Hand-over after the visit to a maker of six-axis industrial robots

They need a servo motor with holding brake, resolver and timing pulley for one wrist axis. A belt takes the motion on from there. Volume is 5,000 a year, one per robot.

**Duty.** 400 W from their 230 V drive: 1.27 N m continuously at 3,000 r/min, 3.6 N m in short peaks, 5,000 r/min at most. The drive gives 2.6 A continuously and 7.9 A in peaks, and wants a warning from the winding before it overheats. The belt loads the shaft with 245 N across and 98 N along it. At those loads and 3,000 r/min they expect 20,000 hours.

**Power off.** The shaft must hold 1.1 N m, also with poor friction, and may turn no more than 1 degree either way. The brake output is 24 V, plus or minus 10%, and 0.5 A at most.

**Fit.** The arm's mounting face has a 50 H7 bore and four M4 threads on a 70 mm circle; the screws go in from the motor's side. Behind that face there is room 66 mm square and 175 mm deep; only the leads may reach beyond it. Ahead of it there are 27 mm. The belt is AT3, 13 mm wide, with its middle 15.3 mm ahead of the face, and the ratio needs 22 teeth. The wrist carries the motor, so 2.0 kg is the limit.

**Connections.** Two short leads must reach sockets 50 mm behind the motor: nine ways at 3 mm pitch for power, six at 2.54 mm for the resolver. Their board excites it with 7 V at 5 kHz and expects one cycle per turn.

**Surroundings.** Factory air up to 40 °C. Belt dust and some grease at the front; the arm's cover shelters the rear.

**Maker.** A builder of small electric motors. Its dies and moulds open along one line, without slides, and assembly is by hand on simple fixtures.

The designer's answer:

## What the belt and the wrist ask

At 3,000 r/min, 1.27 N m is 399 W, so torque and speed agree with the rating. A 22-tooth AT3 pulley has a pitch radius of 10.5 mm. The peak torque therefore pulls the belt with 3.6 / 0.0105 = 343 N, more than the steady 245 N. I size the bearings for life at 245 N and the shaft for strength at 343 N.

The mounting circle and the 66 mm space lead to a 60 mm square flange. Its screws come from behind, so the housings have recessed corners. The end plate's corners are only bevelled and reach almost to the screws' axes, so the screws take a long ball-ended key, tilted slightly outward.

## The order along the shaft

From the front come pulley, seal, front bearing, motor, rear bearing, brake and resolver. The alternative is a rear bearing in the end plate, behind the brake. That stretches the bearing span from 86 to about 121 mm, but lowers the front bearing's load only from 323 to 300 N, and it traps the brake between the bearings. With the brake behind the rear bearing, its friction disc comes off without disturbing the rotor.

## 1.27 N m inside a 54 mm core

The core has a 31 mm bore and is 47.6 mm long. The rating then asks for a shear of 1.27 / (2π × 0.0155² × 0.0476), about 18 kPa, at the bore. I choose twelve slots and ten poles, with one coil on each tooth. A distributed winding would have to cross other coils at both ends and would take length from the brake.

Each coil has 46 turns of 0.53 mm wire, and four in series make a phase of 1.8 ohm cold. Hot, the copper loses 3 × 2.6² × 1.8 × 1.413 = 52 W. With the motor on a 250 mm plate in air of 40 °C, I estimate a case at 95 °C and a winding at 125 °C, which class F insulation allows. Three thermistors of 140 °C, one per phase, give the warning.

The torque constant is estimated at 0.50 N m/A. Less 0.04 N m of drag, that puts the rating right at 2.6 A, with no reserve. At 5,000 r/min the back voltage is 0.50 / √3 × 524 = 151 V between lines, or about 170 V with cold magnets, which a 230 V drive can overcome.

## Winding teeth that stand too close

Between finished coils less than 1 mm remains, so no winding needle could pass in a closed core. The stator sheets are therefore stamped as a chain of twelve hinged teeth. The bonded pack opens out, is lined and wound tooth by tooth, and closes again. A heated aluminium housing then shrinks on and presses the joints shut.

The rotor is a pack of 0.5 mm sheets with ten glued NdFeB magnets, 3 mm thick, under a 0.2 mm glass band. The running gap is 0.4 mm. Brass rings at both ends take the balancing.

## Carrying the belt

A 6201 at the front locates the shaft, and a 6000 floats at the rear against a 50 N wave washer. The front bearing sees 323 N radially and at worst 98 + 50 = 148 N axially, an equivalent load of about 450 N. With a catalogue rating near 7.2 kN its fatigue life is about 23,000 hours. The order must name at least 6.9 kN, which 20,000 hours need and some makers don't reach.

The C45 shaft is 10 mm thick under the pulley and 12 mm in the front bearing. There 343 N on a 27.3 mm lever gives 55 MPa of bending. Even three times as much at the circlip's groove and the shoulders, 165 MPa, is below the 250 MPa or so that C45 bears in reversed bending. The pulley is bonded on: 445 mm² at 5 MPa carry 11 N m without play. A key and an end screw are the safeguards.

## A brake for a loose supply

A permanent-magnet brake would have less play, but it releases only within a band of current. Between a cold coil at 26.4 V and one of 130 °C at 21.6 V, our current varies from 0.42 to 0.24 A. A spring-applied brake needs only enough.

Six springs of 28.5 N press a sliding armature on a friction disc, and the disc on a fixed plate. With two faces at a mean radius of 17.3 mm and a friction of 0.35, they hold 171 × 2 × 0.0173 × 0.35 = 2.1 N m. At a friction of 0.25 and with springs a tenth weak, 1.3 N m is left.

Three turned spacers set the 0.12 mm air gap, so nothing is adjusted by hand. The price is that wear can't be taken up either. I estimate that the hot coil lifts the armature until the gap reaches 0.25 mm.

## Housings that need different processes

One casting for the whole body loses on draft: 1.5 degrees over the stator's 53 mm takes 1.4 mm, and the wall behind the corner recesses is only 1.5 mm. So the stator housing is an extrusion of 6063, which needs no draft. The front and brake housings have bosses and ribs, and the end plate has pockets; all three are die-cast in A380. All their cavities open along the shaft, as the toolroom requires.

The sections centre on turned spigots, and one dowel clocks each joint. Four M3 tie screws, 90 mm long, clamp the first three sections. At about 1.8 kN each, a friction of 0.15 and a radius of 27 mm they resist 29 N m, so the dowels needn't carry the motor's torque.

## Leading the wires past the brake

Six of the power lead's eight wires run through a window in the rear bearing wall and along a channel in the brake's body. The brake coil's two wires join them there, and all eight leave through a grommet. Inside, a cable tie pinches the sleeve on the wires and takes any pull. Seven of the nine ways are used, since the thermistors share the brake's 0 V.

The resolver is bought without bearings. Its stator turns in the end plate to the commutation angle and is then locked by three clamps. Its own lead leaves from the case.

## Assembly and service

The front bearing goes into its housing, the rotor through the bearing, and the wound stator over the rotor on a fixture that resists the magnets. The brake housing and tie screws follow. The brake is then built up on the shaft, with its coil energised to hold the armature back. End plate, resolver, pulley and plugs come last.

Hub and pulley are bonded, so deeper service means warming and pulling them. There is no plug inside, so the contacts must be drawn from the power plug before the end plate comes off its lead.

## Check against the brief

- **Continuous 1.27 N m, 400 W:** to be tested, for torque and temperature; no reserve in current. If the torque falls short, the coils need more turns of thinner wire. My temperatures are for open air, so they must be measured in the arm, under its cover.
- **Peak 3.6 N m:** to be tested; 3.8 N m estimated at 7.9 A.
- **5,000 r/min:** the voltage suffices; running to be tested.
- **Shaft loads:** met in strength.
- **20,000 hours:** fatigue life meets it, but the grease isn't yet shown to in unbroken running at full rating. With polyurea I estimate 28,000 hours at 80 °C and only 13,000 at 100 °C, and the rear bearing, between the rotor and the brake coil, may run hotter still. Both bearings therefore have a PFPE grease for 200 °C. At 100 °C it must last 20,000 / 13,000 = 1.5 times as long as polyurea, and I have no figure for its life yet. The need counts as missed until the bearing maker confirms 20,000 hours at the temperature measured in the hotter bearing, at full rating in air of 40 °C; that must be settled before release. The grease's drag has to be measured too, since the current has no reserve for more.
- **Holding 1.1 N m:** met, with 1.3 N m at a friction of 0.25 and weak springs.
- **Play when braked:** met. Spline and notches allow about 0.6 degrees either way.
- **Brake supply:** 0.38 A at 24 V and 0.42 A at 26.4 V with the coil at 20 °C, met; release when hot, at 21.6 V, to be tested.
- **Winding warning:** met for slow overloads. At 7.9 A the hot copper takes 476 W and heats by 476 / (0.137 kg × 385 J/kg K) = 9 K a second. The sleeved thermistors may lag behind that, so the drive must also limit the length of the peaks. From 125 °C, class F's 155 °C is 3 s away; the robot's maker has still to confirm such a limit.
- **Room:** met. The motor is 60 mm square, 158.8 mm deep behind the face with its end screw, and 24 mm ahead.
- **Mounting, belt and sockets:** met, though the mounting screws need a ball-ended key. The toothed face is 14.5 mm wide for the 13 mm belt, and both plugs reach more than 60 mm behind the motor.
- **Resolver signal:** met by the bought unit.
- **Mass 2.0 kg:** estimated at 1.7 to 1.8 kg, to be weighed.
- **Surroundings:** not yet met. A lip seal guards the front, but runs on soft C45. With dust about, the shaft must be hardened there to at least 55 HRC, and the seal's life in dust asked of its maker. The open rear depends on the arm's cover.
- **Tools and volume:** dies and moulds open along one line; the hours of hand assembly for 5,000 a year are still to be worked out.

design.py (build123d, millimetres) builds the pieces and their assembly, and ends with product, the parts list, where each made piece names the folder of its shop programs. Its other words: bodies: what moves as one, the first standing still; joins: how the copies of a body hold; joints: a tree, each at 0 in the pose drawn; after: joints that move first; stops: copies that meet at the end of a range; springs: their two ends; cables: drawn only; order: each copy with the way it comes from, and how far; show: about six seconds of the product at work; part_of: the larger machine; yearly: how many are made in a year; spec: the ratings, loads, sizes and flows of such a product; drives: what moves each axis. Part 1 of 2:

FILE: design.py
"""Wrist-axis AC servo motor, 400 W, with holding brake, resolver and timing pulley.

Every piece is built with the shaft along its own z. A station is a place along the shaft, from the flange face toward the pulley.
Angles run from the far side over the top. A contour is a list of (radius, z); a third number breaks that corner.
"""

from functools import cache
from math import cos, pi, radians, sin, tan

from build123d import *


# ---- Housings
FRAME = 60
AXIS_HEIGHT = FRAME / 2
FLANGE_T, FLANGE_CORNER = 6.5, 6
FRONT_L, MIDDLE_L, REAR_L, PLATE_L = 35, 53, 41, 9
MIDDLE_W = 59
RECESS_X, RECESS_Y, RECESS_R, EDGE_R = 18.5, 17.5, 28.5, 1  # corner recesses of the middle section
MOUNT_CIRCLE, MOUNT_HOLE, PILOT_D, PILOT_H = 70, 4.5, 49.98, 1.5  # 60 mm servo flange: 4 holes on PCD 70, pilot 50 h7
NOSE_D, NOSE_DEPTH = 29, 1
TIE_X, TIE_Y = 14.5, 26
TIE_SEAT = 4  # depth of the tie screws' counterbores
M3_CLEAR, M3_HEAD_ROOM, M3_CORE, M4_CLEAR, M4_CORE = 3.4, 6, 2.5, 4.5, 3.3
STOCK, DRAFT, CORE_DRAFT, CAST_R = 0.6, 0.75, 1.5, 1  # die castings
ROOT_BLEND, LEAD_IN = 0.6, 0.3
SPIGOT_L, SPIGOT_PLAY = 2, 0.04
FRONT_REGISTER, STATOR_SEAT, REAR_REGISTER = 53.4, 54, 54
DOWEL_D, DOWEL_L, DOWEL_SEAT, DOWEL_CORE, DOWEL_DRILL, DOWEL_CLEAR, DOWEL_ROOM = 2, 8, 4.5, 1.8, 5.5, 2.2, 4.5  # ISO 2338; one pin, shut in between two blind holes, clocks each joint of the housings
MIDDLE_DOWEL, PLATE_DOWEL = (26, 14.5), (11.5, -27)
FRONT_ROOM_R, FRONT_WALL, FRONT_BOSS_R, RIB_W = 25.8, 4, 19, 6.5
CHANNEL_W, CHANNEL_FLOOR = 4.8, 8.5  # cored ways for the tie screws
REAR_MOUTH_R, REAR_ROOM_R, REAR_WALL, REAR_BOSS_R, REAR_RIB_L = 25.9, 26.6, 3.5, 16.5, 8.5
WINDOW_R, WINDOW_W, WINDOW_FROM, WINDOW_ARC = 23.2, 5.2, 176, 8  # the wires' way through the bearing wall
PLATE_ROOM_R, PLATE_WALL, PLATE_HOLE, PLATE_SCREW_SEAT = 26.1, 4.5, 16, 3.5
PLATE_POCKET, PLATE_POCKET_W, PLATE_POCKET_DEPTH = ((21.5, 20.5), (15, 25.5)), 3.6, 5.5  # core out the thick corners from behind
THREAD_L, THREAD_DRILL = 7.5, 9.5  # blind M3 holes
MIDDLE_AT = -FRONT_L
REAR_AT = MIDDLE_AT - MIDDLE_L
PLATE_AT = REAR_AT - REAR_L
BACK_AT = PLATE_AT - PLATE_L

# ---- Bearings and seal
FRONT_BEARING, FRONT_RING_D, FRONT_BEARING_AT = (12, 32, 10), 18.4, -7  # 6201-2Z/C3 on a k5 journal; it locates the shaft
REAR_BEARING, REAR_RING_D, REAR_BEARING_AT = (10, 26, 8), 15.1, REAR_AT - 6  # 6000-2Z/C3 on a k5 journal; it floats
SEAT_PLAY = 0.02  # both seats are G6: the front ring is bonded in, the rear one slides
SEAL, SEAL_SQUEEZE = (12, 22, 4), 0.2
SEAL_SHOULDER_D, BEARING_RELIEF_D, BEARING_RELIEF = 20, 27, 0.6
WAVE_ID, WAVE_OD, WAVE_T, WAVE_FREE, WAVE_GAP = 21.5, 25.5, 0.35, 1.9, 1  # 50 N as fitted
RETAINER_D, RETAINER_BORE, RETAINER_T, RETAINER_R = 47, 27, 1.52, 20
RETAINER_ANGLES = (45, 135, 225, 315)
CLIP_GROOVE_D, CLIP_GROOVE_W, CLIP_T = 11.5, 1.1, 1  # DIN 471 12 x 1
RETAINER_AT = FRONT_BEARING_AT - FRONT_BEARING[2]
WAVE_AT = REAR_BEARING_AT - REAR_BEARING[2]

# ---- Stator: 12 slots, four teeth a phase, in star
# The core is a chain of twelve teeth on thin hinges. It is opened out flat, lined and wound tooth by tooth, closed on a mandrel and varnished.
# With the magnets at 120 C it gives 0.50 N m/A, less 0.04 N m of drag: 1.27 N m at 2.6 A, 3.8 at 7.9 A. A phase has 1.8 ohm cold.
# At its rating on a 250 mm plate in air of 40 C it loses 52 W in copper and 19 W in iron and brake; the case reaches 95 C, the class F winding 125 C.
TURNS, WINDING_WIRE, JUMPER_D = 46, 0.53, 0.9  # five layers, of 11, 11, 11, 8 and 5 turns; the wire is sleeved between coils
SLOTS, SHEETS, SHEET_T, STACK_AT = 12, 136, 0.35, MIDDLE_AT - 2.5
STACK_L = SHEETS * SHEET_T
STATOR_D, STATOR_BORE = STATOR_SEAT + 0.08, 31  # shrunk in, which presses the chain's joints shut
TOOTH_W, SHOE_AT, SLOT_FLOOR, SLOT_MOUTH = 4, 16.4, 23.6, 2
HINGE_T, HINGE_L, HINGE_RELIEF, JOINT_SLIT = 0.5, 1.6, 0.6, 0.02  # the joints are sheared and have no gap; drawn as slits
CHAIN_ENDS = 345  # the joint without a hinge
STATOR_KEY, STATOR_KEY_ANGLE, STATOR_KEY_FLOOR, STATOR_KEY_PLAY = (2, 2, 20), 210, 26.2, 0.1  # DIN 6885; it turns the leads to their window
PEG_AT, PEG_HOLE, PEG_D, PEG_L = 24.8, 1.1, 1, 1.5
LINER_T, LINER_R, LINER_PLAY = 0.2, 0.2, 0.02
LINER_OVERHANG, LINER_LAP = 2.5, 3  # each coil side is wrapped all round: 2.5 mm of creepage or more to the core, and two films between phases
COIL_FROM, COIL_TO, COIL_GAP = SHOE_AT + LINER_T + 0.05, SLOT_FLOOR - LINER_T - 0.05, 0.47
SADDLE_R, SADDLE_WALL, CHEEK_T, CHEEK_SIZES = 0.9, 1, 0.9, ((7.8, 5.6), (11.4, 7.2))  # width and height of the inner and the outer cheek
SADDLE_H, FOOT_TO, FOOT_W = LINER_OVERHANG + SADDLE_R, 25.4, 2.4
COIL_WINDOW, LINER_L = TOOTH_W + 2 * LINER_T, STACK_L + 2 * LINER_OVERHANG
THERMISTOR_SIZE, THERMISTOR_R, THERMISTOR_TEETH = (3, 6, 1.8), 19, (5, 7, 8)  # one in each phase
HALF_PITCH = 180 / SLOTS
STACK_END = STACK_AT - STACK_L

# ---- Rotor: 10 poles
POLES, CORE_D, CORE_BORE, MAGNET_T, MAGNET_ARC, BAND_T = 10, 23.8, 14, 3, 32, 0.2
CORE_SHEETS, CORE_SHEET_T = 95, 0.5  # the rotor's flux doesn't alternate, so a thicker and cheaper sheet does
CORE_L = CORE_SHEETS * CORE_SHEET_T
CORE_END = STACK_AT - CORE_L
POLE_RIB_W, POLE_RIB_H = 0.7, 0.6
RING_D, RING_L, RING_BORE = 30, 4, CORE_BORE
CORE_SEAT_D, COLLAR_D, NECK_D = CORE_BORE - 0.06, 16, 12  # core and rings are bonded on
CORE_KEY_W, CORE_KEY_FLOOR = 3, 6.1
END_THREAD_L, END_DRILL_L, END_SINK_D = 10, 12.5, 5  # M4 centre holes, after DIN 332 D

# ---- Brake
# 6 springs x 28.5 N x 2 faces x 17.3 mm hold 2.1 N m at a friction of 0.35, and 1.3 N m at 0.25 with the springs a tenth weak.
# At 130 C and 21.6 V the coil pulls 290 N across the widest new gap, and lifts the 171 N of the springs until wear has opened it to 0.25.
# Spline and notches let the braked shaft turn 0.6 degrees each way.
BRAKE_AT, BRAKE_D, BRAKE_L, BRAKE_BORE = REAR_AT - 17.5, 50, 17, 11
BRAKE_PILOT_D, BRAKE_PILOT_L = 22, 1.5
GROOVE_ID, GROOVE_OD, GROOVE_DEPTH = 25, 37.4, 13
BRAKE_SCREW_R, BRAKE_SCREW_ANGLES, SPACER_ANGLES = 21.5, (95, 215, 335), (25, 145, 265)
SPACER_THREAD_L, SPACER_DRILL_L = 8.5, 10.5
WIRE_WAY_W, WIRE_WAY_FLOOR, WIRE_WAY_R, WIRE_WAY_CLEAR = 9, 20.6, 1.5, 0.8  # the leads' channel along the body, on the near side; the armature keeps clear of it
LEAD_SLOT_W, LEAD_SLOT_DEPTH = 4, 9
SPRINGS, SPRING_R, SPRING_POCKET = 6, 9.25, 4.5
SPRING_D, SPRING_WIRE, SPRING_COILS, SPRING_FREE, SPRING_L = 4.2, 0.7, 10, 16, 11
AIR_GAP, ARMATURE_T, ARMATURE_SHEET = 0.12, 3.2, 3.42  # the gap holds within 0.03: spacers, armature and disc are all machined to length
DISC_D, DISC_FACE_ID, DISC_T, DISC_RELIEF, DISC_STOCK = 37.2, 32, 3, 0.3, 0.25
DISC_BOSS_D, DISC_BOSS_L, DISC_LEAD_IN = 23, 2.2, 0.5
BRAKE_PLATE_D, BRAKE_PLATE_BORE, BRAKE_PLATE_T, BRAKE_PLATE_SHEET, BRAKE_EAR_W = 37.6, 24.5, 2.1, 2.28, 8
SPACER_D, SPACER_BORE, SPACER_L = 5, 3.2, AIR_GAP + ARMATURE_T + DISC_T
NOTCH_PLAY, NOTCH_RELIEF = 0.15, 0.3  # the armature rides on the spacers by its notches' flanks only
SPLINE_TEETH, SPLINE_ROOT, SPLINE_TIP, SPLINE_ROOT_W, SPLINE_FLANK, SPLINE_R = 10, 14.5, 18, 3, 15, 0.3
SPLINE_PLAY, SPLINE_CLEAR = 0.06, 0.2  # on each flank; at tips and roots
HUB_L, HUB_BORE, HUB_LEAD_IN, HUB_LAND, HUB_CLEAR = 6.5, 8, 0.6, 0.2, 0.6
HUB_KEY, HUB_KEY_DEPTH, HUB_KEYWAY = (2, 2, 6), 1.2, 1  # DIN 6885
LEAD_SLOT_Y = (LEAD_SLOT_W - WIRE_WAY_W) / 2
POLE_AT = BRAKE_AT - BRAKE_L
ARMATURE_AT = POLE_AT - AIR_GAP
DISC_AT = ARMATURE_AT - ARMATURE_T
BRAKE_PLATE_AT = DISC_AT - DISC_T
HUB_AT = DISC_AT - HUB_CLEAR

# ---- Resolver
RESOLVER_D, RESOLVER_L = 39, 18.5
RESOLVER_SEAT = 1.5  # less than the flange's thickness, so that the cleats bear on the flange
RESOLVER_FLANGE, RESOLVER_NECK_D, RESOLVER_NECK_L, RESOLVER_BORE, RESOLVER_GAP = 1.7, 35.5, 2.2, 21, 0.3
RESOLVER_FLAT, RESOLVER_FLAT_L, SLEEVE_D = 3.4, 5, 11
RESOLVER_WASHER = (4.3, 12, 1.6)  # DIN 7349 M4
CLAMP_R, CLAMP_ANGLES, CLAMP_W, CLAMP_T = 23, (15, 135, 255), 7.6, 1.9
RESOLVER_AT = BACK_AT + RESOLVER_SEAT
CLAMP_AT = RESOLVER_AT - RESOLVER_FLANGE  # tightened, each cleat rocks onto its heel; drawn level
RESOLVER_END = RESOLVER_AT - RESOLVER_L

# ---- Pulley: AT3, 22 teeth
TEETH, BELT_PITCH, PULLEY_W = 22, 3, 14.5
CORD_HEIGHT, TOOTH_DEPTH, GROOVE_FLOOR_W, GROOVE_FLANK, TOOTH_R = 0.2, 1.1, 1.65, 25, 0.2  # ISO 17396 AT3: the belt's tooth, 1.5 wide at its tip and 1.1 high, bears on the floor
PULLEY_D = round(TEETH * BELT_PITCH / pi - 2 * CORD_HEIGHT, 1)
PULLEY_AT, PULLEY_L, PULLEY_NECK_D, PULLEY_END_HOLE = 0, 24, 15, 10
RIM_D, RIM_T, RIM_FLARE = 23.5, 0.76, 15
RIM_SEAT_D, BEAD_D, BEAD_T = 16.5, 17.5, 0.7
PULLEY_BORE, PULLEY_BORE_L, PULLEY_WEB, CHIP_ROOM_D, CHIP_ROOM_W = 10, 18, 1.5, 13.2, 2  # the bonded seat reaches past the belt's middle
PULLEY_KEY, PULLEY_KEY_DEPTH, PULLEY_KEYWAY, PULLEY_KEY_AT = (3, 3, 14), 1.8, 1.4, 8.5  # DIN 6885
TEETH_TO = PULLEY_L - BEAD_T - RIM_T
TEETH_FROM = TEETH_TO - PULLEY_W
SHAFT_TIP, SHAFT_TAIL = PULLEY_AT + PULLEY_BORE_L - 0.5, RESOLVER_END + 0.5

# ---- Leads
GROMMET_R, GROMMET_ANGLE, GROMMET_HOLE, GROMMET_BULGE = 24, 180, 6.5, 9.6
GROMMET_SQUEEZE, STRAP_W, STRAP_T, STRAP_HEAD, STRAP_TURN = 0.2, 2.5, 1, (3.6, 4.4, 3.6), -60
STRAP_BORE, STRAP_GRIP, STRAP_LEAD = 4.2, 3.6, 0.6  # a cable tie pinches the sleeve onto the eight wires, packed solid, and stops against the end plate
LEAD_SLEEVE, LEAD_SLEEVE_LIFT = (3.8, 4.5), 0.3  # guards the stator's wires from the window to behind the armature
EARTH_R, EARTH_ANGLE, LUG_T = 21, 135, 0.5
EARTH_WASHER = (3.2, 6, 0.4)  # DIN 6798 A, pressed flat
POWER_WIRE, POWER_SLEEVE = 1.2, (4.4, 5.2)
SIGNAL_WIRE, SIGNAL_SLEEVE, SIGNAL_BUNDLE_R, SIGNAL_ANGLE = 0.8, (3.2, 4.2), 1, -40
POWER_KINK, POWER_PLUG_AT, POWER_PLUG_WAY, POWER_PLUG_ROLL = (-192, -24, 8.5), (-206, -21, 13), (-24, 3, 7), 30
SIGNAL_EXIT, SIGNAL_EXIT_L, SIGNAL_PLUG_AT = (RESOLVER_END + 7, SIGNAL_ANGLE, 16.5), 9.5, (-202, 19, 27)  # station, angle and radius inside the resolver's case
PLUG_W, PLUG_L, PLUG_PITCH, PLUG_CAVITY, PLUG_PRONG = 11.5, 22, 3, 2.2, 9
SIGNAL_PLUG, SIGNAL_PITCH, SIGNAL_HOOD_L = (8, 5.4, 11), 2.54, 9
CONTACT_AT = 4  # where the wires are crimped, inside the power plug


# ---------------------------------------------------------------- helpers

def polar(radius, angle):
    return radius * cos(radians(angle)), radius * sin(radians(angle))


def corners(x, y):
    return [(x, y), (-x, y), (-x, -y), (x, -y)]


def broken(contour):
    """The contour's points, with two for each broken corner."""
    points = []
    for k, (r, z, *edge) in enumerate(contour):
        if not edge:
            points.append((r, z))
            continue
        for other in (contour[k - 1], contour[(k + 1) % len(contour)]):
            step = (Vector(*other[:2]) - Vector(r, z)).normalized() * edge[0]
            points.append((r + step.X, z + step.Y))
    return points


def half_section(contour):
    """The closed contour as a sketch to revolve about z."""
    with BuildSketch(Plane.XZ) as sketch:
        with BuildLine():
            Polyline(broken(contour), close=True)
        make_face()
    return sketch.sketch


def cut_away(contour, z):
    """What a tool takes off between the contour and the plane at z."""
    return half_section([*contour, (contour[-1][0], z), (contour[0][0], z)])


def bush(bore, outside, length, edge=LEAD_IN):
    """Contour of a plain ring from z = 0 back to -length."""
    return [(bore / 2, 0, edge), (outside / 2, 0, edge), (outside / 2, -length, edge), (bore / 2, -length, edge)]


def blind_hole(d, core, thread, drill):
    """Section of a tapped hole from z = 0 down, with the drill's point."""
    point = core / 2 / tan(radians(70))
    return half_section([(0, 0), (d / 2, 0), (d / 2, -thread), (core / 2, -thread), (core / 2, -drill), (0, -drill - point)])


@cache
def tapped(d=3, core=M3_CORE, thread=THREAD_L, drill=THREAD_DRILL):
    with BuildPart() as hole:
        revolve(blind_hole(d, core, thread, drill), Axis.Z)
    return hole.part


def dowel_seat():
    """A reamed blind hole from z = 0 down."""
    return tapped(DOWEL_D, DOWEL_CORE, DOWEL_SEAT, DOWEL_DRILL)


def body_section(width, z=0):
    """The square section with its four corner recesses."""
    grow = (width - MIDDLE_W) / 2
    with BuildSketch(Plane.XY.offset(z)) as sketch:
        Rectangle(width, 2 * (RECESS_Y + grow))
        Rectangle(2 * (RECESS_X + grow), width)
        Circle(RECESS_R + grow)
        fillet(sketch.vertices(), EDGE_R)
    return sketch.sketch


def drafted(width, rise):
    """The width of a casting so far from where it measures the given width, toward the parting."""
    return width + 2 * rise * tan(radians(DRAFT))


def round_at(radius, z):
    with BuildSketch(Plane.XY.offset(z)) as sketch:
        Circle(radius)
    return sketch.sketch


def raw_ring(radius, z, length):
    """A spigot or pilot as cast, standing on z, with its draft and a root that is turned away later."""
    side = 1 if length > 0 else -1
    return half_section([(0, z), (radius + STOCK + 0.5, z), (radius + STOCK, z + side * 0.5), (radius + STOCK - 0.1, z + length), (0, z + length)])


def spider(boss_r, angles, reach, z):
    """A bearing boss with its ribs."""
    with BuildSketch(Plane.XY.offset(z)) as sketch:
        Circle(boss_r)
        for angle in angles:
            Rectangle(reach, RIB_W, rotation=angle, align=(Align.MIN, Align.CENTER))
        fillet([v for v in sketch.vertices() if abs(Vector(v.X, v.Y).length - boss_r) < 0.01 and abs(v.Y) > 0.01], 1.5 * CAST_R)
    return sketch.sketch


# ---------------------------------------------------------------- housings

FRONT_SEAT_R, REAR_SEAT_R = (FRONT_BEARING[1] + SEAT_PLAY) / 2, (REAR_BEARING[1] + SEAT_PLAY) / 2
FRONT_FACE = [(FRAME * 0.75, 0), (PILOT_D / 2, 0), (PILOT_D / 2, PILOT_H, LEAD_IN), (NOSE_D / 2, PILOT_H, LEAD_IN), (NOSE_D / 2, -NOSE_DEPTH),
              (SEAL[1] / 2, -NOSE_DEPTH, LEAD_IN), (SEAL[1] / 2, -NOSE_DEPTH - SEAL[2]), (SEAL_SHOULDER_D / 2 - 2, -NOSE_DEPTH - SEAL[2])]
FRONT_SPIGOT = [(FRAME * 0.62, -FRONT_L), ((FRONT_REGISTER - SPIGOT_PLAY) / 2, -FRONT_L), ((FRONT_REGISTER - SPIGOT_PLAY) / 2, -FRONT_L - SPIGOT_L, LEAD_IN),
                (FRONT_ROOM_R - 1, -FRONT_L - SPIGOT_L)]
FRONT_SEAT = [(RETAINER_D / 2 + 0.3, RETAINER_AT), (FRONT_SEAT_R, RETAINER_AT, 0.5), (FRONT_SEAT_R, FRONT_BEARING_AT), (BEARING_RELIEF_D / 2, FRONT_BEARING_AT),
              (BEARING_RELIEF_D / 2, FRONT_BEARING_AT + BEARING_RELIEF), (SEAL_SHOULDER_D / 2, FRONT_BEARING_AT + BEARING_RELIEF), (SEAL_SHOULDER_D / 2, -SEAL[2]), (0, -SEAL[2])]
FRONT_CORE_MEETS = -NOSE_DEPTH - SEAL[2] - 0.5


def front_room():
    """The cored room of the front housing: round, with four ribs, the bearing boss and the tie screws' channels."""
    mouth = -FRONT_L - SPIGOT_L - STOCK - 1
    with BuildPart() as room:
        extrude(round_at(FRONT_ROOM_R, mouth), amount=-mouth - FRONT_WALL, taper=CORE_DRAFT)
        extrude(spider(FRONT_BOSS_R + 0.4, RETAINER_ANGLES, FRAME / 2, -FRONT_WALL), amount=RETAINER_AT - STOCK + FRONT_WALL, taper=CORE_DRAFT, mode=Mode.SUBTRACT)
        fillet(room.edges().group_by(Axis.Z)[-1], CAST_R)
        for x, y in corners(TIE_X, TIE_Y):
            with BuildSketch(Plane.XY.offset(mouth)):
                SlotCenterPoint((0.87 * x, 0.87 * y), (x, y), CHANNEL_W)
            extrude(amount=-mouth - CHANNEL_FLOOR, taper=1.2)
    return room.part


def flange_roots():
    """A blend where each corner recess meets the back of the flange."""
    width = drafted(FRAME, -FLANGE_T)
    with BuildPart() as roots:
        loft([body_section(width + 2 * grow, -FLANGE_T - drop) for grow, drop in ((ROOT_BLEND, 0), (-0.2, ROOT_BLEND + 0.2))], ruled=True)
        with BuildSketch():
            Rectangle(width - 2 * EDGE_R, width - 2 * EDGE_R)
        extrude(amount=-2 * FLANGE_T, taper=CORE_DRAFT, mode=Mode.INTERSECT)
    return roots.part


@cache
def front_casting():
    with BuildPart() as casting:
        with BuildSketch(Plane.XY.offset(STOCK)):
            RectangleRounded(drafted(FRAME, STOCK), drafted(FRAME, STOCK), FLANGE_CORNER)
        extrude(amount=-STOCK - FLANGE_T, taper=DRAFT)
        extrude(body_section(drafted(FRAME, -FLANGE_T), -FLANGE_T), amount=FLANGE_T - FRONT_L - STOCK, taper=DRAFT)
        add(flange_roots())
        revolve(raw_ring(PILOT_D / 2, STOCK, PILOT_H), Axis.Z)
        revolve(raw_ring(FRONT_REGISTER / 2, -FRONT_L - STOCK, -SPIGOT_L), Axis.Z)
        add(front_room(), mode=Mode.SUBTRACT)
        cored = [(0, PILOT_H + STOCK), (NOSE_D / 2 - 0.5, PILOT_H + STOCK), (NOSE_D / 2 - 0.7, STOCK - NOSE_DEPTH, 0.5), (SEAL[1] / 2 - 0.7, STOCK - NOSE_DEPTH),
                 (SEAL_SHOULDER_D / 2 - 0.5, FRONT_CORE_MEETS), (SEAL_SHOULDER_D / 2 - 0.3, FRONT_BEARING_AT - 0.3), (FRONT_BEARING[1] / 2 - 0.9, FRONT_BEARING_AT - 0.3, 0.5),
                 (FRONT_BEARING[1] / 2 - 0.4, RETAINER_AT - STOCK), (0, RETAINER_AT - STOCK)]
        revolve(half_section(cored), Axis.Z, mode=Mode.SUBTRACT)
    return casting.part


def make_front_housing():
    with BuildPart() as housing:
        add(front_casting())
        revolve(cut_away(FRONT_FACE, 5), Axis.Z, mode=Mode.SUBTRACT)
        revolve(cut_away(FRONT_SPIGOT, -FRONT_L - 5), Axis.Z, mode=Mode.SUBTRACT)
        revolve(cut_away(FRONT_SEAT, RETAINER_AT - 2), Axis.Z, mode=Mode.SUBTRACT)
        with PolarLocations(MOUNT_CIRCLE / 2, 4, 45):
            Hole(MOUNT_HOLE / 2, FLANGE_T + 1)
        with Locations(corners(TIE_X, TIE_Y)):
            CounterBoreHole(M3_CLEAR / 2, M3_HEAD_ROOM / 2, TIE_SEAT, CHANNEL_FLOOR + 1)
        with Locations([Location((*polar(RETAINER_R, a), RETAINER_AT), (180, 0, 0)) for a in RETAINER_ANGLES]):
            add(tapped(), mode=Mode.SUBTRACT)
        with Locations(Location((*MIDDLE_DOWEL, -FRONT_L), (180, 0, 0))):
            add(dowel_seat(), mode=Mode.SUBTRACT)
    return housing.part


MIDDLE_BORE = [(FRONT_REGISTER / 2 + LEAD_IN, 0), (FRONT_REGISTER / 2, -LEAD_IN), (FRONT_REGISTER / 2, STACK_AT - MIDDLE_AT), (STATOR_SEAT / 2, STACK_AT - MIDDLE_AT),
               (STATOR_SEAT / 2, LEAD_IN - MIDDLE_L), (STATOR_SEAT / 2 + LEAD_IN, -MIDDLE_L)]


def key_groove():
    """Extruded in the stator housing's bore."""
    with BuildSketch() as groove:
        with PolarLocations(STATOR_KEY_FLOOR, 1, STATOR_KEY_ANGLE):
            RectangleRounded(2 * (STATOR_KEY[1] + 0.4), STATOR_KEY[0] + STATOR_KEY_PLAY, 0.4)
    return groove.sketch


def make_stator_housing():
    with BuildPart() as housing:
        extrude(body_section(MIDDLE_W), amount=-MIDDLE_L)
        revolve(half_section([(0, 0), *MIDDLE_BORE, (0, -MIDDLE_L)]), Axis.Z, mode=Mode.SUBTRACT)
        extrude(key_groove(), amount=-MIDDLE_L, mode=Mode.SUBTRACT)
        with Locations(corners(TIE_X, TIE_Y)):
            Hole(M3_CLEAR / 2)
        with Locations(MIDDLE_DOWEL, (*MIDDLE_DOWEL, -MIDDLE_L)):
            Hole(DOWEL_CLEAR / 2, DOWEL_ROOM)
    return housing.part


REAR_BOSS_Z, REAR_FLOOR_Z, REAR_WALL_Z = REAR_BEARING_AT - REAR_AT + 0.5, WAVE_AT - WAVE_GAP - REAR_AT, BRAKE_AT - REAR_AT
REAR_RIB_Z = REAR_WALL_Z + REAR_RIB_L
REAR_SPIGOT = [(FRAME * 0.62, 0), ((STATOR_SEAT - SPIGOT_PLAY) / 2, 0), ((STATOR_SEAT - SPIGOT_PLAY) / 2, SPIGOT_L, LEAD_IN), (REAR_MOUTH_R - 1, SPIGOT_L)]
REAR_SEAT = [(REAR_BOSS_R + 1, REAR_BOSS_Z), (REAR_SEAT_R, REAR_BOSS_Z, 0.5), (REAR_SEAT_R, REAR_FLOOR_Z), (BRAKE_PILOT_D / 2, REAR_FLOOR_Z),
             (BRAKE_PILOT_D / 2, REAR_WALL_Z - 1), (0, REAR_WALL_Z - 1)]
REAR_JOINT = [(FRAME * 0.62, -REAR_L), (REAR_REGISTER / 2, -REAR_L, LEAD_IN), (REAR_REGISTER / 2, SPIGOT_L + 0.5 - REAR_L), (REAR_ROOM_R - 1, SPIGOT_L + 0.5 - REAR_L)]
BRAKE_SEAT = [(BRAKE_D / 2 + 0.5, REAR_WALL_Z), (BRAKE_PILOT_D / 2, REAR_WALL_Z, LEAD_IN), (BRAKE_PILOT_D / 2, REAR_WALL_Z + 1), (0, REAR_WALL_Z + 1)]


def rear_front_room():
    """The cored room ahead of the bearing wall, with the boss and the ribs for the brake's screws and the earth."""
    mouth, floor = SPIGOT_L + STOCK + 1, REAR_WALL_Z + REAR_WALL
    with BuildPart() as room:
        extrude(round_at(REAR_MOUTH_R, mouth), amount=floor - mouth, taper=CORE_DRAFT)
        extrude(spider(REAR_BOSS_R, (*BRAKE_SCREW_ANGLES, EARTH_ANGLE), FRAME / 2, floor), amount=REAR_RIB_Z - floor, taper=CORE_DRAFT, mode=Mode.SUBTRACT)
        fillet(room.edges().group_by(Axis.Z)[0], 0.8 * CAST_R)
        extrude(round_at(REAR_BOSS_R - 0.5, REAR_RIB_Z), amount=REAR_BOSS_Z + STOCK - REAR_RIB_Z, taper=3, mode=Mode.SUBTRACT)
    return room.part


def brake_room():
    mouth = -REAR_L - STOCK
    with BuildPart() as room:
        extrude(round_at(REAR_ROOM_R, mouth), amount=REAR_WALL_Z - STOCK - mouth, taper=CORE_DRAFT)
        fillet(room.edges().group_by(Axis.Z)[-1], CAST_R)
    return room.part


def wire_window():
    with BuildPart() as window:
        with BuildSketch(Plane.XY.offset(REAR_WALL_Z - STOCK - 2)):
            with BuildLine(mode=Mode.PRIVATE):
                middle = CenterArc((0, 0), WINDOW_R, WINDOW_FROM, WINDOW_ARC)
            SlotArc(middle, WINDOW_W)
        extrude(amount=REAR_WALL + STOCK + 4, taper=2)
    return window.part


@cache
def rear_casting():
    with BuildPart() as casting:
        loft([body_section(drafted(FRAME, -REAR_L - z), z) for z in (-REAR_L - STOCK, STOCK)], ruled=True)
        revolve(raw_ring(STATOR_SEAT / 2, STOCK, SPIGOT_L), Axis.Z)
        add(rear_front_room(), mode=Mode.SUBTRACT)
        add(brake_room(), mode=Mode.SUBTRACT)
        add(wire_window(), mode=Mode.SUBTRACT)
        cored = [(0, REAR_BOSS_Z + STOCK), (REAR_BEARING[1] / 2 - 0.4, REAR_BOSS_Z + STOCK), (REAR_BEARING[1] / 2 - 0.9, REAR_FLOOR_Z + 0.5, 0.4),
                 (BRAKE_PILOT_D / 2 - 0.4, REAR_FLOOR_Z + 0.5), (BRAKE_PILOT_D / 2 - 0.7, REAR_WALL_Z - STOCK), (0, REAR_WALL_Z - STOCK)]
        revolve(half_section(cored), Axis.Z, mode=Mode.SUBTRACT)
    return casting.part


def make_brake_housing():
    with BuildPart() as housing:
        add(rear_casting())
        revolve(cut_away(REAR_SPIGOT, 5), Axis.Z, mode=Mode.SUBTRACT)
        revolve(cut_away(REAR_SEAT, 0), Axis.Z, mode=Mode.SUBTRACT)
        revolve(cut_away(REAR_JOINT, -REAR_L - 2), Axis.Z, mode=Mode.SUBTRACT)
        revolve(cut_away(BRAKE_SEAT, REAR_WALL_Z - 2), Axis.Z, mode=Mode.SUBTRACT)
        with Locations(corners(TIE_X, TIE_Y)):
            add(tapped(), mode=Mode.SUBTRACT)
        with Locations([Location((x, y, -REAR_L), (180, 0, 0)) for x, y in corners(TIE_Y, TIE_X)]):
            add(tapped(), mode=Mode.SUBTRACT)
        with Locations([(*polar(BRAKE_SCREW_R, a), REAR_RIB_Z) for a in BRAKE_SCREW_ANGLES], (*polar(EARTH_R, EARTH_ANGLE), REAR_RIB_Z)):
            Hole(3 / 2, REAR_RIB_L + 1)
        with Locations(MIDDLE_DOWEL, Location((*PLATE_DOWEL, -REAR_L), (180, 0, 0))):
            add(dowel_seat(), mode=Mode.SUBTRACT)
    return housing.part


PLATE_SPIGOT = [(FRAME * 0.62, 0), ((REAR_REGISTER - SPIGOT_PLAY) / 2, 0), ((REAR_REGISTER - SPIGOT_PLAY) / 2, SPIGOT_L, LEAD_IN), (PLATE_ROOM_R - 1, SPIGOT_L)]
PLATE_BACK = [(FRAME * 0.62, -PLATE_L), (RESOLVER_D / 2 + 0.015, -PLATE_L, LEAD_IN), (RESOLVER_D / 2 + 0.015, RESOLVER_SEAT - PLATE_L), (PLATE_HOLE / 2 - 1, RESOLVER_SEAT - PLATE_L)]


def plate_room():
    mouth = SPIGOT_L + STOCK
    with BuildPart() as room:
        for centre, radius in (((0, 0), PLATE_ROOM_R), (polar(GROMMET_R, GROMMET_ANGLE), GROMMET_BULGE / 2)):
            with BuildPart() as pocket:
                with BuildSketch(Plane.XY.offset(mouth)):
                    with Locations(centre):
                        Circle(radius)
                extrude(amount=PLATE_WALL - PLATE_L - mouth, taper=3)
                fillet(pocket.edges().group_by(Axis.Z)[0], CAST_R / 2)
    return room.part


@cache
def plate_casting():
    half, grow = drafted(FRAME, STOCK) / 2, (FRAME - MIDDLE_W) / 2 + 0.4
    with BuildPart() as casting:
        with BuildSketch(Plane.XY.offset(STOCK)) as sketch:
            Rectangle(2 * half, 2 * (RECESS_Y + grow))
            Rectangle(2 * (RECESS_X + grow), 2 * half)
            make_hull()
            fillet(sketch.vertices(), 2 * EDGE_R)
        extrude(amount=-PLATE_L - 2 * STOCK, taper=CORE_DRAFT)
        revolve(raw_ring(REAR_REGISTER / 2, STOCK, SPIGOT_L), Axis.Z)
        add(plate_room(), mode=Mode.SUBTRACT)
        for first, second in zip(corners(*PLATE_POCKET[0]), corners(*PLATE_POCKET[1])):
            with BuildSketch(Plane.XY.offset(-PLATE_L - STOCK)):
                SlotCenterPoint((Vector(first) + Vector(second)) / 2, second, PLATE_POCKET_W)
            extrude(amount=PLATE_POCKET_DEPTH + STOCK, taper=3, mode=Mode.SUBTRACT)
        fillet(casting.edges().filter_by_position(Axis.Z, PLATE_POCKET_DEPTH - PLATE_L - 0.01, PLATE_POCKET_DEPTH - PLATE_L + 0.01), 0.8 * CAST_R)
        with BuildSketch(Plane.XY.offset(-PLATE_L - STOCK)):
            with Locations(corners(TIE_Y, TIE_X)):
                Circle(M3_HEAD_ROOM / 2 - STOCK)
        extrude(amount=PLATE_SCREW_SEAT, taper=3, mode=Mode.SUBTRACT)
        cored = [(0, PLATE_WALL - PLATE_L), (PLATE_HOLE / 2, PLATE_WALL - PLATE_L), (PLATE_HOLE / 2 + 0.25, RESOLVER_SEAT - PLATE_L - STOCK),
                 (RESOLVER_D / 2 - 0.6, RESOLVER_SEAT - PLATE_L - STOCK), (RESOLVER_D / 2 - 0.4, -PLATE_L - STOCK), (0, -PLATE_L - STOCK)]
        revolve(half_section(cored), Axis.Z, mode=Mode.SUBTRACT)
    return casting.part


def make_end_plate():
    with BuildPart() as plate:
        add(plate_casting())
        revolve(cut_away(PLATE_SPIGOT, 5), Axis.Z, mode=Mode.SUBTRACT)
        revolve(cut_away(PLATE_BACK, -PLATE_L - 2), Axis.Z, mode=Mode.SUBTRACT)
        with Locations([Location((x, y, -PLATE_L), (180, 0, 0)) for x, y in corners(TIE_Y, TIE_X)]):
            CounterBoreHole(M3_CLEAR / 2, M3_HEAD_ROOM / 2, PLATE_SCREW_SEAT)
        with Locations([(*polar(CLAMP_R, a), -PLATE_L) for a in CLAMP_ANGLES]):
            Hole(3 / 2, PLATE_WALL + 1)
        with Locations((*polar(GROMMET_R, GROMMET_ANGLE), -PLATE_L)):
            Hole(GROMMET_HOLE / 2, PLATE_WALL + 1)
        with Locations(PLATE_DOWEL):
            Hole(DOWEL_CLEAR / 2, DOWEL_ROOM)
    return plate.part


def make_bearing_retainer():
    with BuildPart() as retainer:
        with BuildSketch():
            Circle(RETAINER_D / 2)
            Circle(RETAINER_BORE / 2, mode=Mode.SUBTRACT)
            with Locations([polar(RETAINER_R, a) for a in RETAINER_ANGLES]):
                Circle(M3_CLEAR / 2, mode=Mode.SUBTRACT)
        extrude(amount=RETAINER_T)
    return retainer.part


# ---------------------------------------------------------------- stator

JOINT_FROM, HINGE_AT = SLOT_FLOOR / cos(radians(HALF_PITCH)), STATOR_D / 2 - HINGE_T - HINGE_RELIEF / 2


def slot_outline():
    """A slot that lies along x. Its shoes and the two halves of its floor stand square to their teeth."""
    shoe, floor = (Vector(x, TOOTH_W / 2).rotate(Axis.Z, -HALF_PITCH) for x in (SHOE_AT, SLOT_FLOOR))
    lip = shoe.X - (shoe.Y + SLOT_MOUTH / 2) * tan(radians(HALF_PITCH))
    side = [(STATOR_BORE / 2 - 1, -SLOT_MOUTH / 2), (lip, -SLOT_MOUTH / 2), (shoe.X, shoe.Y), (floor.X, floor.Y)]
    with BuildSketch() as slot:
        Polygon(*side, (JOINT_FROM, 0), *[(x, -y) for x, y in side[::-1]], align=None)
        fillet([v for v in slot.vertices() if abs(v.Y) > SLOT_MOUTH / 2 + 0.1], LINER_R + LINER_T)
        fillet(slot.vertices().filter_by_position(Axis.X, lip - 0.01, lip + 0.01), 0.25)
    return slot.sketch


def rim_notches():
    """The notch for the key, and the one that parts the chain's ends."""
    with BuildSketch() as notches:
        for angle, floor, width in ((STATOR_KEY_ANGLE, STATOR_KEY_FLOOR, STATOR_KEY[0] + STATOR_KEY_PLAY), (CHAIN_ENDS, HINGE_AT - HINGE_RELIEF / 2, HINGE_L)):
            with PolarLocations(floor, 1, angle):
                RectangleRounded(1.5, width, 0.18, align=(Align.MIN, Align.CENTER))
    return notches.sketch


def make_stator_lamination():
    """Drawn closed, as it is punched."""
    slot, notches = slot_outline(), rim_notches()
    with BuildPart() as sheet:
        with BuildSketch():
            Circle(STATOR_D / 2)
            Circle(STATOR_BORE / 2, mode=Mode.SUBTRACT)
            with PolarLocations(0, SLOTS, HALF_PITCH):
                add(slot, mode=Mode.SUBTRACT)
            with PolarLocations(HINGE_AT, SLOTS, HALF_PITCH):
                SlotOverall(HINGE_L, HINGE_RELIEF, rotation=90, mode=Mode.SUBTRACT)
                Rectangle(HINGE_AT - SLOT_FLOOR, JOINT_SLIT, align=(Align.MAX, Align.CENTER), mode=Mode.SUBTRACT)
            add(notches, mode=Mode.SUBTRACT)
            with PolarLocations(PEG_AT, SLOTS):
                Circle(PEG_HOLE / 2, mode=Mode.SUBTRACT)
        extrude(amount=SHEET_T)
    return sheet.part


def beside_slot_middle(x, gap):
    """A point so far short of the slot's middle line. x is the tooth's middle line, from the motor's axis."""
    return x, x * tan(radians(HALF_PITCH)) - gap / cos(radians(HALF_PITCH))


def liner_line():
    """The middle of the film: short flap, shoe, flank, floor, long flap. The flaps are folded over the wound coil, the long one last."""
    shoe, flank, floor = SHOE_AT + LINER_T / 2, (TOOTH_W + LINER_T) / 2, SLOT_FLOOR - LINER_T / 2
    over = LINER_PLAY + LINER_T / 2
    under = over + LINER_PLAY + LINER_T
    return [beside_slot_middle(shoe + LINER_LAP, under), beside_slot_middle(shoe, under), (shoe, flank), (floor, flank),
            beside_slot_middle(floor, over), beside_slot_middle(shoe + LINER_T, over)]


def make_slot_liner():
    with BuildPart() as liner:
        with BuildSketch():
            with BuildLine():
                FilletPolyline(liner_line(), radius=LINER_R + LINER_T / 2)
            trace(line_width=LINER_T)
        extrude(amount=LINER_L / 2, both=True)
    return liner.part


def saddle_core():
    with BuildPart() as core:
        with BuildSketch():
            with Locations(((SHOE_AT + SLOT_FLOOR) / 2, 0)):
                RectangleRounded(SLOT_FLOOR - SHOE_AT, TOOTH_W - 2 * SADDLE_WALL, 0.4)
        extrude(amount=SADDLE_H - SADDLE_WALL, taper=2)
        fillet(core.edges().group_by(Axis.Z)[-1], SADDLE_WALL / 4)
    return core.part


def make_tooth_insulator():
    """A hollow saddle for the end turns, which the liners overlap, between two cheeks. x is the tooth's middle line, from the motor's axis."""
    with BuildPart() as cap:
        with BuildSketch(Plane.YZ.offset(SHOE_AT - CHEEK_T / 2)) as saddle:
            Rectangle(TOOTH_W, SADDLE_H, align=(Align.CENTER, Align.MIN))
            fillet(saddle.vertices().group_by(Axis.Y)[-1], SADDLE_R)
        extrude(amount=SLOT_FLOOR - SHOE_AT + CHEEK_T)
        for middle, (width, height) in zip((SHOE_AT - CHEEK_T / 2, SLOT_FLOOR + CHEEK_T / 2), CHEEK_SIZES):
            with BuildSketch():
                with Locations((middle, 0)):
                    RectangleRounded(CHEEK_T, width, 0.3)
            extrude(amount=height, taper=0.5)
        with BuildSketch():
            with Locations((FOOT_TO, 0)):
                RectangleRounded(FOOT_TO - SLOT_FLOOR - CHEEK_T / 3, FOOT_W, 0.3, align=(Align.MAX, Align.CENTER))
        extrude(amount=SADDLE_WALL)
        with BuildSketch():
            with Locations((PEG_AT, 0)):
                Circle(PEG_D / 2)
        extrude(amount=-PEG_L, taper=2)
        add(saddle_core(), mode=Mode.SUBTRACT)
    return cap.part


def coil_build(radius):
    """How thick the winding lies beside its tooth."""
    return radius * tan(radians(HALF_PITCH)) - COIL_GAP - COIL_WINDOW / 2


def make_coil():
    length = STACK_L + 2 * SADDLE_H
    with BuildPart() as coil:
        for radius in (COIL_FROM, COIL_TO):
            with BuildSketch(Plane.YZ.offset(radius)):
                RectangleRounded(COIL_WINDOW + 2 * coil_build(radius), length + 2 * coil_build(radius), SADDLE_R + coil_build(radius))
        loft(ruled=True)
        with BuildSketch(Plane.YZ):
            RectangleRounded(COIL_WINDOW, length, SADDLE_R)
        extrude(amount=STATOR_D / 2, mode=Mode.SUBTRACT)
    return coil.part


# ---------------------------------------------------------------- rotor

END_D, TAIL_D = PULLEY_BORE - 0.02, HUB_BORE - 0.02
FRONT_JOURNAL_D, REAR_JOURNAL_D, PASS_PLAY = FRONT_BEARING[0] + 0.005, REAR_BEARING[0] + 0.005, 0.1
COLLAR_END, CORE_SEAT_END = STACK_AT + RING_L, CORE_END - RING_L - 1
SHAFT_FRONT = [(END_D / 2, SHAFT_TIP, 0.5), (END_D / 2, PULLEY_AT), (FRONT_JOURNAL_D / 2, PULLEY_AT, LEAD_IN), (FRONT_JOURNAL_D / 2, RETAINER_AT), (COLLAR_D / 2, RETAINER_AT, LEAD_IN)]
SHAFT_MIDDLE = [(COLLAR_D / 2, COLLAR_END, LEAD_IN), (CORE_SEAT_D / 2, COLLAR_END), (CORE_SEAT_D / 2, CORE_SEAT_END, 0.5), (NECK_D / 2, CORE_SEAT_END), (NECK_D / 2, REAR_BEARING_AT, 0.2)]
SHAFT_REAR = [(REAR_JOURNAL_D / 2, REAR_BEARING_AT), (REAR_JOURNAL_D / 2, WAVE_AT - 0.5), ((REAR_BEARING[0] - PASS_PLAY) / 2, WAVE_AT - 1), ((REAR_BEARING[0] - PASS_PLAY) / 2, HUB_AT, 0.2),
              (TAIL_D / 2, HUB_AT), (TAIL_D / 2, SHAFT_TAIL, 0.5)]
KEY_SEATS = [(PULLEY_KEY_AT, PULLEY_KEY[2], PULLEY_KEY[0], PULLEY_BORE / 2 - PULLEY_KEY_DEPTH),  # middle, length, width, floor
             ((STACK_AT + CORE_SEAT_END) / 2, STACK_AT - CORE_SEAT_END + 2 * CORE_KEY_W, CORE_KEY_W, CORE_KEY_FLOOR),
             (HUB_AT - HUB_L / 2, HUB_KEY[2], HUB_KEY[0], HUB_BORE / 2 - HUB_KEY_DEPTH)]


def make_shaft():
    """z is the station. The keyways and the resolver's flat face +x."""
    with BuildPart() as shaft:
        revolve(half_section([(0, SHAFT_TIP), *SHAFT_FRONT, *SHAFT_MIDDLE, *SHAFT_REAR, (0, SHAFT_TAIL)]), Axis.Z)
        groove = [(CLIP_GROOVE_D / 2, FRONT_BEARING_AT), (CLIP_GROOVE_D / 2, FRONT_BEARING_AT + CLIP_GROOVE_W), (COLLAR_D, FRONT_BEARING_AT + CLIP_GROOVE_W), (COLLAR_D, FRONT_BEARING_AT)]
        revolve(half_section(groove), Axis.Z, mode=Mode.SUBTRACT)
        for middle, length, width, floor in KEY_SEATS:
            with BuildSketch(Plane.YZ.offset(floor)):
                with Locations((0, middle)):
                    SlotOverall(length, width, rotation=90)
            extrude(amount=COLLAR_D, mode=Mode.SUBTRACT)
        with Locations((RESOLVER_FLAT, 0, SHAFT_TAIL)):
            Box(TAIL_D, TAIL_D, RESOLVER_FLAT_L, align=(Align.MIN, Align.CENTER, Align.MIN), mode=Mode.SUBTRACT)
        with Locations((0, 0, SHAFT_TIP), Location((0, 0, SHAFT_TAIL), (180, 0, 0))):
            add(tapped(4, M4_CORE, END_THREAD_L, END_DRILL_L), mode=Mode.SUBTRACT)
            Cone(0, END_SINK_D / 2, END_SINK_D / 2 / tan(radians(30)), align=(Align.CENTER, Align.CENTER, Align.MAX), mode=Mode.SUBTRACT)
    return shaft.part


def make_rotor_lamination():
    with BuildPart() as sheet:
        with BuildSketch():
            Circle(CORE_D / 2)
            with PolarLocations(CORE_D / 2, POLES, 180 / POLES):
                RectangleRounded(2 * POLE_RIB_H, POLE_RIB_W, 0.2)
            Circle(CORE_BORE / 2, mode=Mode.SUBTRACT)
            with Locations((CORE_KEY_FLOOR + 0.1, 0)):
                RectangleRounded(2, CORE_KEY_W - 0.06, 0.25, align=(Align.MIN, Align.CENTER))
        extrude(amount=CORE_SHEET_T)
    return sheet.part


BALANCE_RING = bush(RING_BORE, RING_D, RING_L)


def make_balance_ring():
    with BuildPart() as ring:
        revolve(half_section(BALANCE_RING), Axis.Z)
    return ring.part


def make_magnet():
    with BuildPart() as magnet:
        inner = CORE_D / 2 + 0.02
        revolve(half_section([(inner, 0), (CORE_D / 2 + MAGNET_T, 0), (CORE_D / 2 + MAGNET_T, 0.1 - CORE_L), (inner, 0.1 - CORE_L)]), Axis.Z, MAGNET_ARC)
    return magnet.part


def plain_ring(bore, outside, length):
    with BuildPart() as ring:
        with BuildSketch():
            Circle(outside / 2)
            Circle(bore / 2, mode=Mode.SUBTRACT)
        extrude(amount=length)
    return ring.part


def make_magnet_band():
    return plain_ring(CORE_D + 2 * MAGNET_T, CORE_D + 2 * (MAGNET_T + BAND_T), CORE_L)


# ---------------------------------------------------------------- brake

BRAKE_BODY = [(BRAKE_BORE / 2, BRAKE_PILOT_L, LEAD_IN), (BRAKE_PILOT_D / 2 - 0.02, BRAKE_PILOT_L, LEAD_IN), (BRAKE_PILOT_D / 2 - 0.02, 0), (BRAKE_D / 2, 0, LEAD_IN),
              (BRAKE_D / 2, -BRAKE_L, LEAD_IN), (BRAKE_BORE / 2, -BRAKE_L, LEAD_IN)]
POCKET_DEPTH = SPRING_L - AIR_GAP


def wire_way(clear=0.0):
    with BuildSketch() as channel:
        with Locations((clear - WIRE_WAY_FLOOR, 0)):
            RectangleRounded(BRAKE_D / 4, WIRE_WAY_W + 2 * clear, WIRE_WAY_R, align=(Align.MAX, Align.CENTER))
    return channel.sketch


def make_brake_body():
    with BuildPart() as body:
        revolve(half_section(BRAKE_BODY), Axis.Z)
        with BuildSketch(Plane.XY.offset(-BRAKE_L)):
            Circle(GROOVE_OD / 2)
            Circle(GROOVE_ID / 2, mode=Mode.SUBTRACT)
        extrude(amount=GROOVE_DEPTH, mode=Mode.SUBTRACT)
        with BuildSketch(Plane.XY.offset(-BRAKE_L)):
            with PolarLocations(SPRING_R, SPRINGS):
                Circle(SPRING_POCKET / 2)
        extrude(amount=POCKET_DEPTH, mode=Mode.SUBTRACT)
        extrude(wire_way(), amount=-BRAKE_L, mode=Mode.SUBTRACT)
        with BuildSketch(Plane.XY.offset(-BRAKE_L)):
            with Locations((-WIRE_WAY_FLOOR, LEAD_SLOT_Y)):
                Rectangle(10, LEAD_SLOT_W)
        extrude(amount=LEAD_SLOT_DEPTH, mode=Mode.SUBTRACT)
        with Locations([polar(BRAKE_SCREW_R, a) for a in BRAKE_SCREW_ANGLES]):
            Hole(M3_CLEAR / 2)
        with Locations([Location((*polar(BRAKE_SCREW_R, a), -BRAKE_L), (180, 0, 0)) for a in SPACER_ANGLES]):
            add(tapped(thread=SPACER_THREAD_L, drill=SPACER_DRILL_L), mode=Mode.SUBTRACT)
    return body.part


def make_brake_coil():
    """The joints to its two leads are cast in a block of resin, which lies in the body's lead slot."""
    with BuildPart() as coil:
        add(plain_ring(GROOVE_ID + 0.2, GROOVE_OD - 0.2, GROOVE_DEPTH - 0.5))
        with Locations((-WIRE_WAY_FLOOR, LEAD_SLOT_Y, 0)):
            Box(4, LEAD_SLOT_W - 0.2, LEAD_SLOT_DEPTH - 0.7, align=(Align.MIN, Align.CENTER, Align.MIN))
    return coil.part


def make_armature():
    notch = wire_way(WIRE_WAY_CLEAR)
    with BuildPart() as armature:
        with BuildSketch() as sketch:
            Circle(BRAKE_D / 2)
            for angles, width, deeper in ((SPACER_ANGLES, SPACER_D + NOTCH_PLAY, NOTCH_RELIEF), (BRAKE_SCREW_ANGLES, M3_HEAD_ROOM + 0.4, 0)):
                with PolarLocations(BRAKE_SCREW_R + 3 - deeper, len(angles), angles[0]):
                    SlotCenterToCenter(6, width, mode=Mode.SUBTRACT)
            add(notch, mode=Mode.SUBTRACT)
            fillet([v for v in sketch.vertices() if Vector(v.X, v.Y).length > BRAKE_D / 2 - 0.01 and abs(v.Y) > 0.01], 1.5)
            Circle(BRAKE_BORE / 2, mode=Mode.SUBTRACT)
        extrude(amount=ARMATURE_T)
    return armature.part

def spline(play=0.0, clear=0.0):
    """The hub's straight-flanked teeth; with play and clearance, the hole in the disc."""
    def flank(x):
        return x, SPLINE_ROOT_W / 2 + play / cos(radians(SPLINE_FLANK)) - (x - SPLINE_ROOT / 2) * tan(radians(SPLINE_FLANK))
    side = [flank(SPLINE_TIP / 2 + 1), flank(SPLINE_ROOT / 2 - 1)]
    with BuildSketch() as sketch:
        Circle(SPLINE_ROOT / 2 + clear)
        with PolarLocations(0, SPLINE_TEETH):
            Polygon(*side, *[(x, -y) for x, y in side[::-1]], align=None)
        Circle(SPLINE_TIP / 2 + clear, mode=Mode.INTERSECT)
        fillet([v for v in sketch.vertices() if abs(v.Y) > 0.01], SPLINE_R)
    return sketch.sketch


DISC_WEB, DISC_BOSS_Z = DISC_T / 2 - DISC_RELIEF, -DISC_T / 2 - DISC_BOSS_L


def disc_moulding():
    """The disc as pressed, with stock on both rubbing faces. A boss lengthens its spline, whose mouth faces the armature."""
    hole, mouth = spline(SPLINE_PLAY, SPLINE_CLEAR), SPLINE_TIP / 2 + SPLINE_CLEAR + DISC_LEAD_IN
    with BuildPart() as disc:
        face = DISC_T / 2 + DISC_STOCK
        land = [(DISC_FACE_ID / 2 - 0.5, DISC_WEB), (DISC_FACE_ID / 2 + 0.5, face), (DISC_D / 2 - 0.05, face)]
        boss = [(DISC_BOSS_D / 2 + 0.1, -DISC_WEB, 0.4), (DISC_BOSS_D / 2, DISC_BOSS_Z, LEAD_IN), (0, DISC_BOSS_Z)]
        sink = [(0, DISC_WEB - DISC_LEAD_IN), (SPLINE_ROOT / 2, DISC_WEB - DISC_LEAD_IN), (mouth, DISC_WEB)]
        revolve(half_section([*sink, *land, (DISC_D / 2, 0), *[(r, -z) for r, z in land[::-1]], *boss]), Axis.Z)
        extrude(hole, amount=-DISC_BOSS_Z, both=True, mode=Mode.SUBTRACT)
    return disc.part


def make_friction_disc():
    with BuildPart() as disc:
        add(disc_moulding())
        for side in (1, -1):
            revolve(cut_away([(DISC_FACE_ID / 2 - 1, side * DISC_T / 2), (DISC_D, side * DISC_T / 2)], side * DISC_T), Axis.Z, mode=Mode.SUBTRACT)
    return disc.part


def make_brake_plate():
    with BuildPart() as plate:
        with BuildSketch() as sketch:
            Circle(BRAKE_PLATE_D / 2)
            with PolarLocations(BRAKE_SCREW_R - 3, len(SPACER_ANGLES), SPACER_ANGLES[0]):
                SlotCenterToCenter(6, BRAKE_EAR_W)
            fillet([v for v in sketch.vertices() if abs(Vector(v.X, v.Y).length - BRAKE_PLATE_D / 2) < 0.01 and abs(v.Y) > 0.01], 2)
            Circle(BRAKE_PLATE_BORE / 2, mode=Mode.SUBTRACT)
            with Locations([polar(BRAKE_SCREW_R, a) for a in SPACER_ANGLES]):
                Circle(M3_CLEAR / 2, mode=Mode.SUBTRACT)
        extrude(amount=BRAKE_PLATE_T)
    return plate.part


BRAKE_SPACER = bush(SPACER_BORE, SPACER_D, SPACER_L, 0.15)


def make_brake_spacer():
    with BuildPart() as spacer:
        revolve(half_section(BRAKE_SPACER), Axis.Z)
    return spacer.part


def make_brake_spring():
    with BuildPart() as spring:
        with BuildSketch():
            Circle(SPRING_D / 2)
            Circle(SPRING_D / 2 - SPRING_WIRE, mode=Mode.SUBTRACT)
        extrude(amount=SPRING_L)
    return spring.part


def hub_hole(bore):
    with BuildSketch() as sketch:
        Circle(bore / 2)
        Rectangle(HUB_BORE / 2 + HUB_KEYWAY, HUB_KEY[0] + 0.02, align=(Align.MIN, Align.CENTER))
    return sketch.sketch


def hub_compact(bore):
    """The hub as pressed. The lead-in for the disc ends in a land, for the punch."""
    tip, shoulder = SPLINE_TIP / 2 - SPLINE_R - HUB_LAND, HUB_LEAD_IN - HUB_L
    with BuildPart() as hub:
        extrude(spline(), amount=-HUB_L)
        revolve(cut_away([(tip - 1.5 * HUB_LEAD_IN, -HUB_L), (tip, shoulder), (SPLINE_TIP, shoulder)], -HUB_L - 1), Axis.Z, mode=Mode.SUBTRACT)
        extrude(hub_hole(bore), amount=-HUB_L, mode=Mode.SUBTRACT)
    return hub.part


def make_brake_hub():
    with BuildPart() as hub:
        add(hub_compact(HUB_BORE))
        Cone(0, HUB_BORE / 2 + LEAD_IN, HUB_BORE / 2 + LEAD_IN, align=(Align.CENTER, Align.CENTER, Align.MAX), mode=Mode.SUBTRACT)
    return hub.part


# ---------------------------------------------------------------- resolver

SLEEVE_L = HUB_AT - HUB_L - RESOLVER_AT
SHAFT_SLEEVE = bush(HUB_BORE + 0.1, SLEEVE_D, SLEEVE_L)


def make_shaft_sleeve():
    with BuildPart() as sleeve:
        revolve(half_section(SHAFT_SLEEVE), Axis.Z)
    return sleeve.part


def make_resolver_stator():
    r, neck, step = RESOLVER_D / 2, RESOLVER_NECK_D / 2, -RESOLVER_FLANGE - RESOLVER_NECK_L
    with BuildPart() as stator:
        revolve(half_section([(RESOLVER_BORE / 2, 0), (r, 0, LEAD_IN), (r, -RESOLVER_FLANGE), (neck, -RESOLVER_FLANGE), (neck, step), (r, step), (r, -RESOLVER_L, 0.5),
                              (r - 2, -RESOLVER_L), (r - 2, 1.5 - RESOLVER_L), (RESOLVER_BORE / 2, 1.5 - RESOLVER_L)]), Axis.Z)
        station, angle, radius = SIGNAL_EXIT
        with BuildSketch(Plane((*polar(radius, angle), station - RESOLVER_AT), z_dir=(*polar(1, angle), -1))):
            Circle(SIGNAL_SLEEVE[1] / 2 + 0.03)
        extrude(amount=SIGNAL_EXIT_L, mode=Mode.SUBTRACT)
    return stator.part


def make_resolver_rotor():
    r, hub = RESOLVER_BORE / 2 - RESOLVER_GAP, SLEEVE_D / 2 + 1
    with BuildPart() as rotor:
        revolve(half_section([(HUB_BORE / 2, 0, LEAD_IN), (hub, 0), (hub, -1), (r, -1), (r, 2 - RESOLVER_L), (hub, 2 - RESOLVER_L), (hub, -RESOLVER_L), (HUB_BORE / 2, -RESOLVER_L)]), Axis.Z)
        with Locations((RESOLVER_FLAT + 0.02, 0, -RESOLVER_L)):
            Box(1, HUB_BORE * 0.6, RESOLVER_FLAT_L, align=(Align.MIN, Align.CENTER, Align.MIN))
    return rotor.part


def make_resolver_clamp():
    """A cleat whose hollow nose lies in the resolver's neck. Origin at the screw; +x points away from the shaft."""
    with BuildPart() as clamp:
        with BuildSketch() as sketch:
            SlotCenterPoint((-3, 0), (0, 0), CLAMP_W)
            with Locations((-CLAMP_R, 0)):
                Circle(RESOLVER_NECK_D / 2 + 0.2, mode=Mode.SUBTRACT)
            fillet(sketch.vertices().group_by(Axis.X)[0], 0.8)
            Circle(M3_CLEAR / 2, mode=Mode.SUBTRACT)
        extrude(amount=CLAMP_T)
    return clamp.part


# ---------------------------------------------------------------- pulley

PULLEY_INSIDE = [(PULLEY_END_HOLE / 2, PULLEY_L, LEAD_IN), (PULLEY_END_HOLE / 2, PULLEY_BORE_L + PULLEY_WEB), (M4_CLEAR / 2, PULLEY_BORE_L + PULLEY_WEB), (M4_CLEAR / 2, PULLEY_BORE_L),
                 (CHIP_ROOM_D / 2, PULLEY_BORE_L), (CHIP_ROOM_D / 2, PULLEY_BORE_L - CHIP_ROOM_W), (PULLEY_BORE / 2, PULLEY_BORE_L - CHIP_ROOM_W), (PULLEY_BORE / 2, 0, LEAD_IN)]


def pulley_grooves():
    """All that the hob takes away."""
    floor, spread = PULLEY_D / 2 - TOOTH_DEPTH, 1.2 * TOOTH_DEPTH * tan(radians(GROOVE_FLANK))
    with BuildSketch() as teeth:
        Circle(PULLEY_D / 2)
        with PolarLocations(floor, TEETH):
            Polygon((0, -GROOVE_FLOOR_W / 2), (1.2 * TOOTH_DEPTH, -GROOVE_FLOOR_W / 2 - spread), (1.2 * TOOTH_DEPTH, GROOVE_FLOOR_W / 2 + spread), (0, GROOVE_FLOOR_W / 2),
                    align=None, mode=Mode.SUBTRACT)
        fillet(teeth.vertices(), TOOTH_R)
    with BuildSketch(Plane.XY.offset(TEETH_FROM)) as grooves:
        Circle(PULLEY_D)
        add(teeth.sketch, mode=Mode.SUBTRACT)
    return grooves.sketch
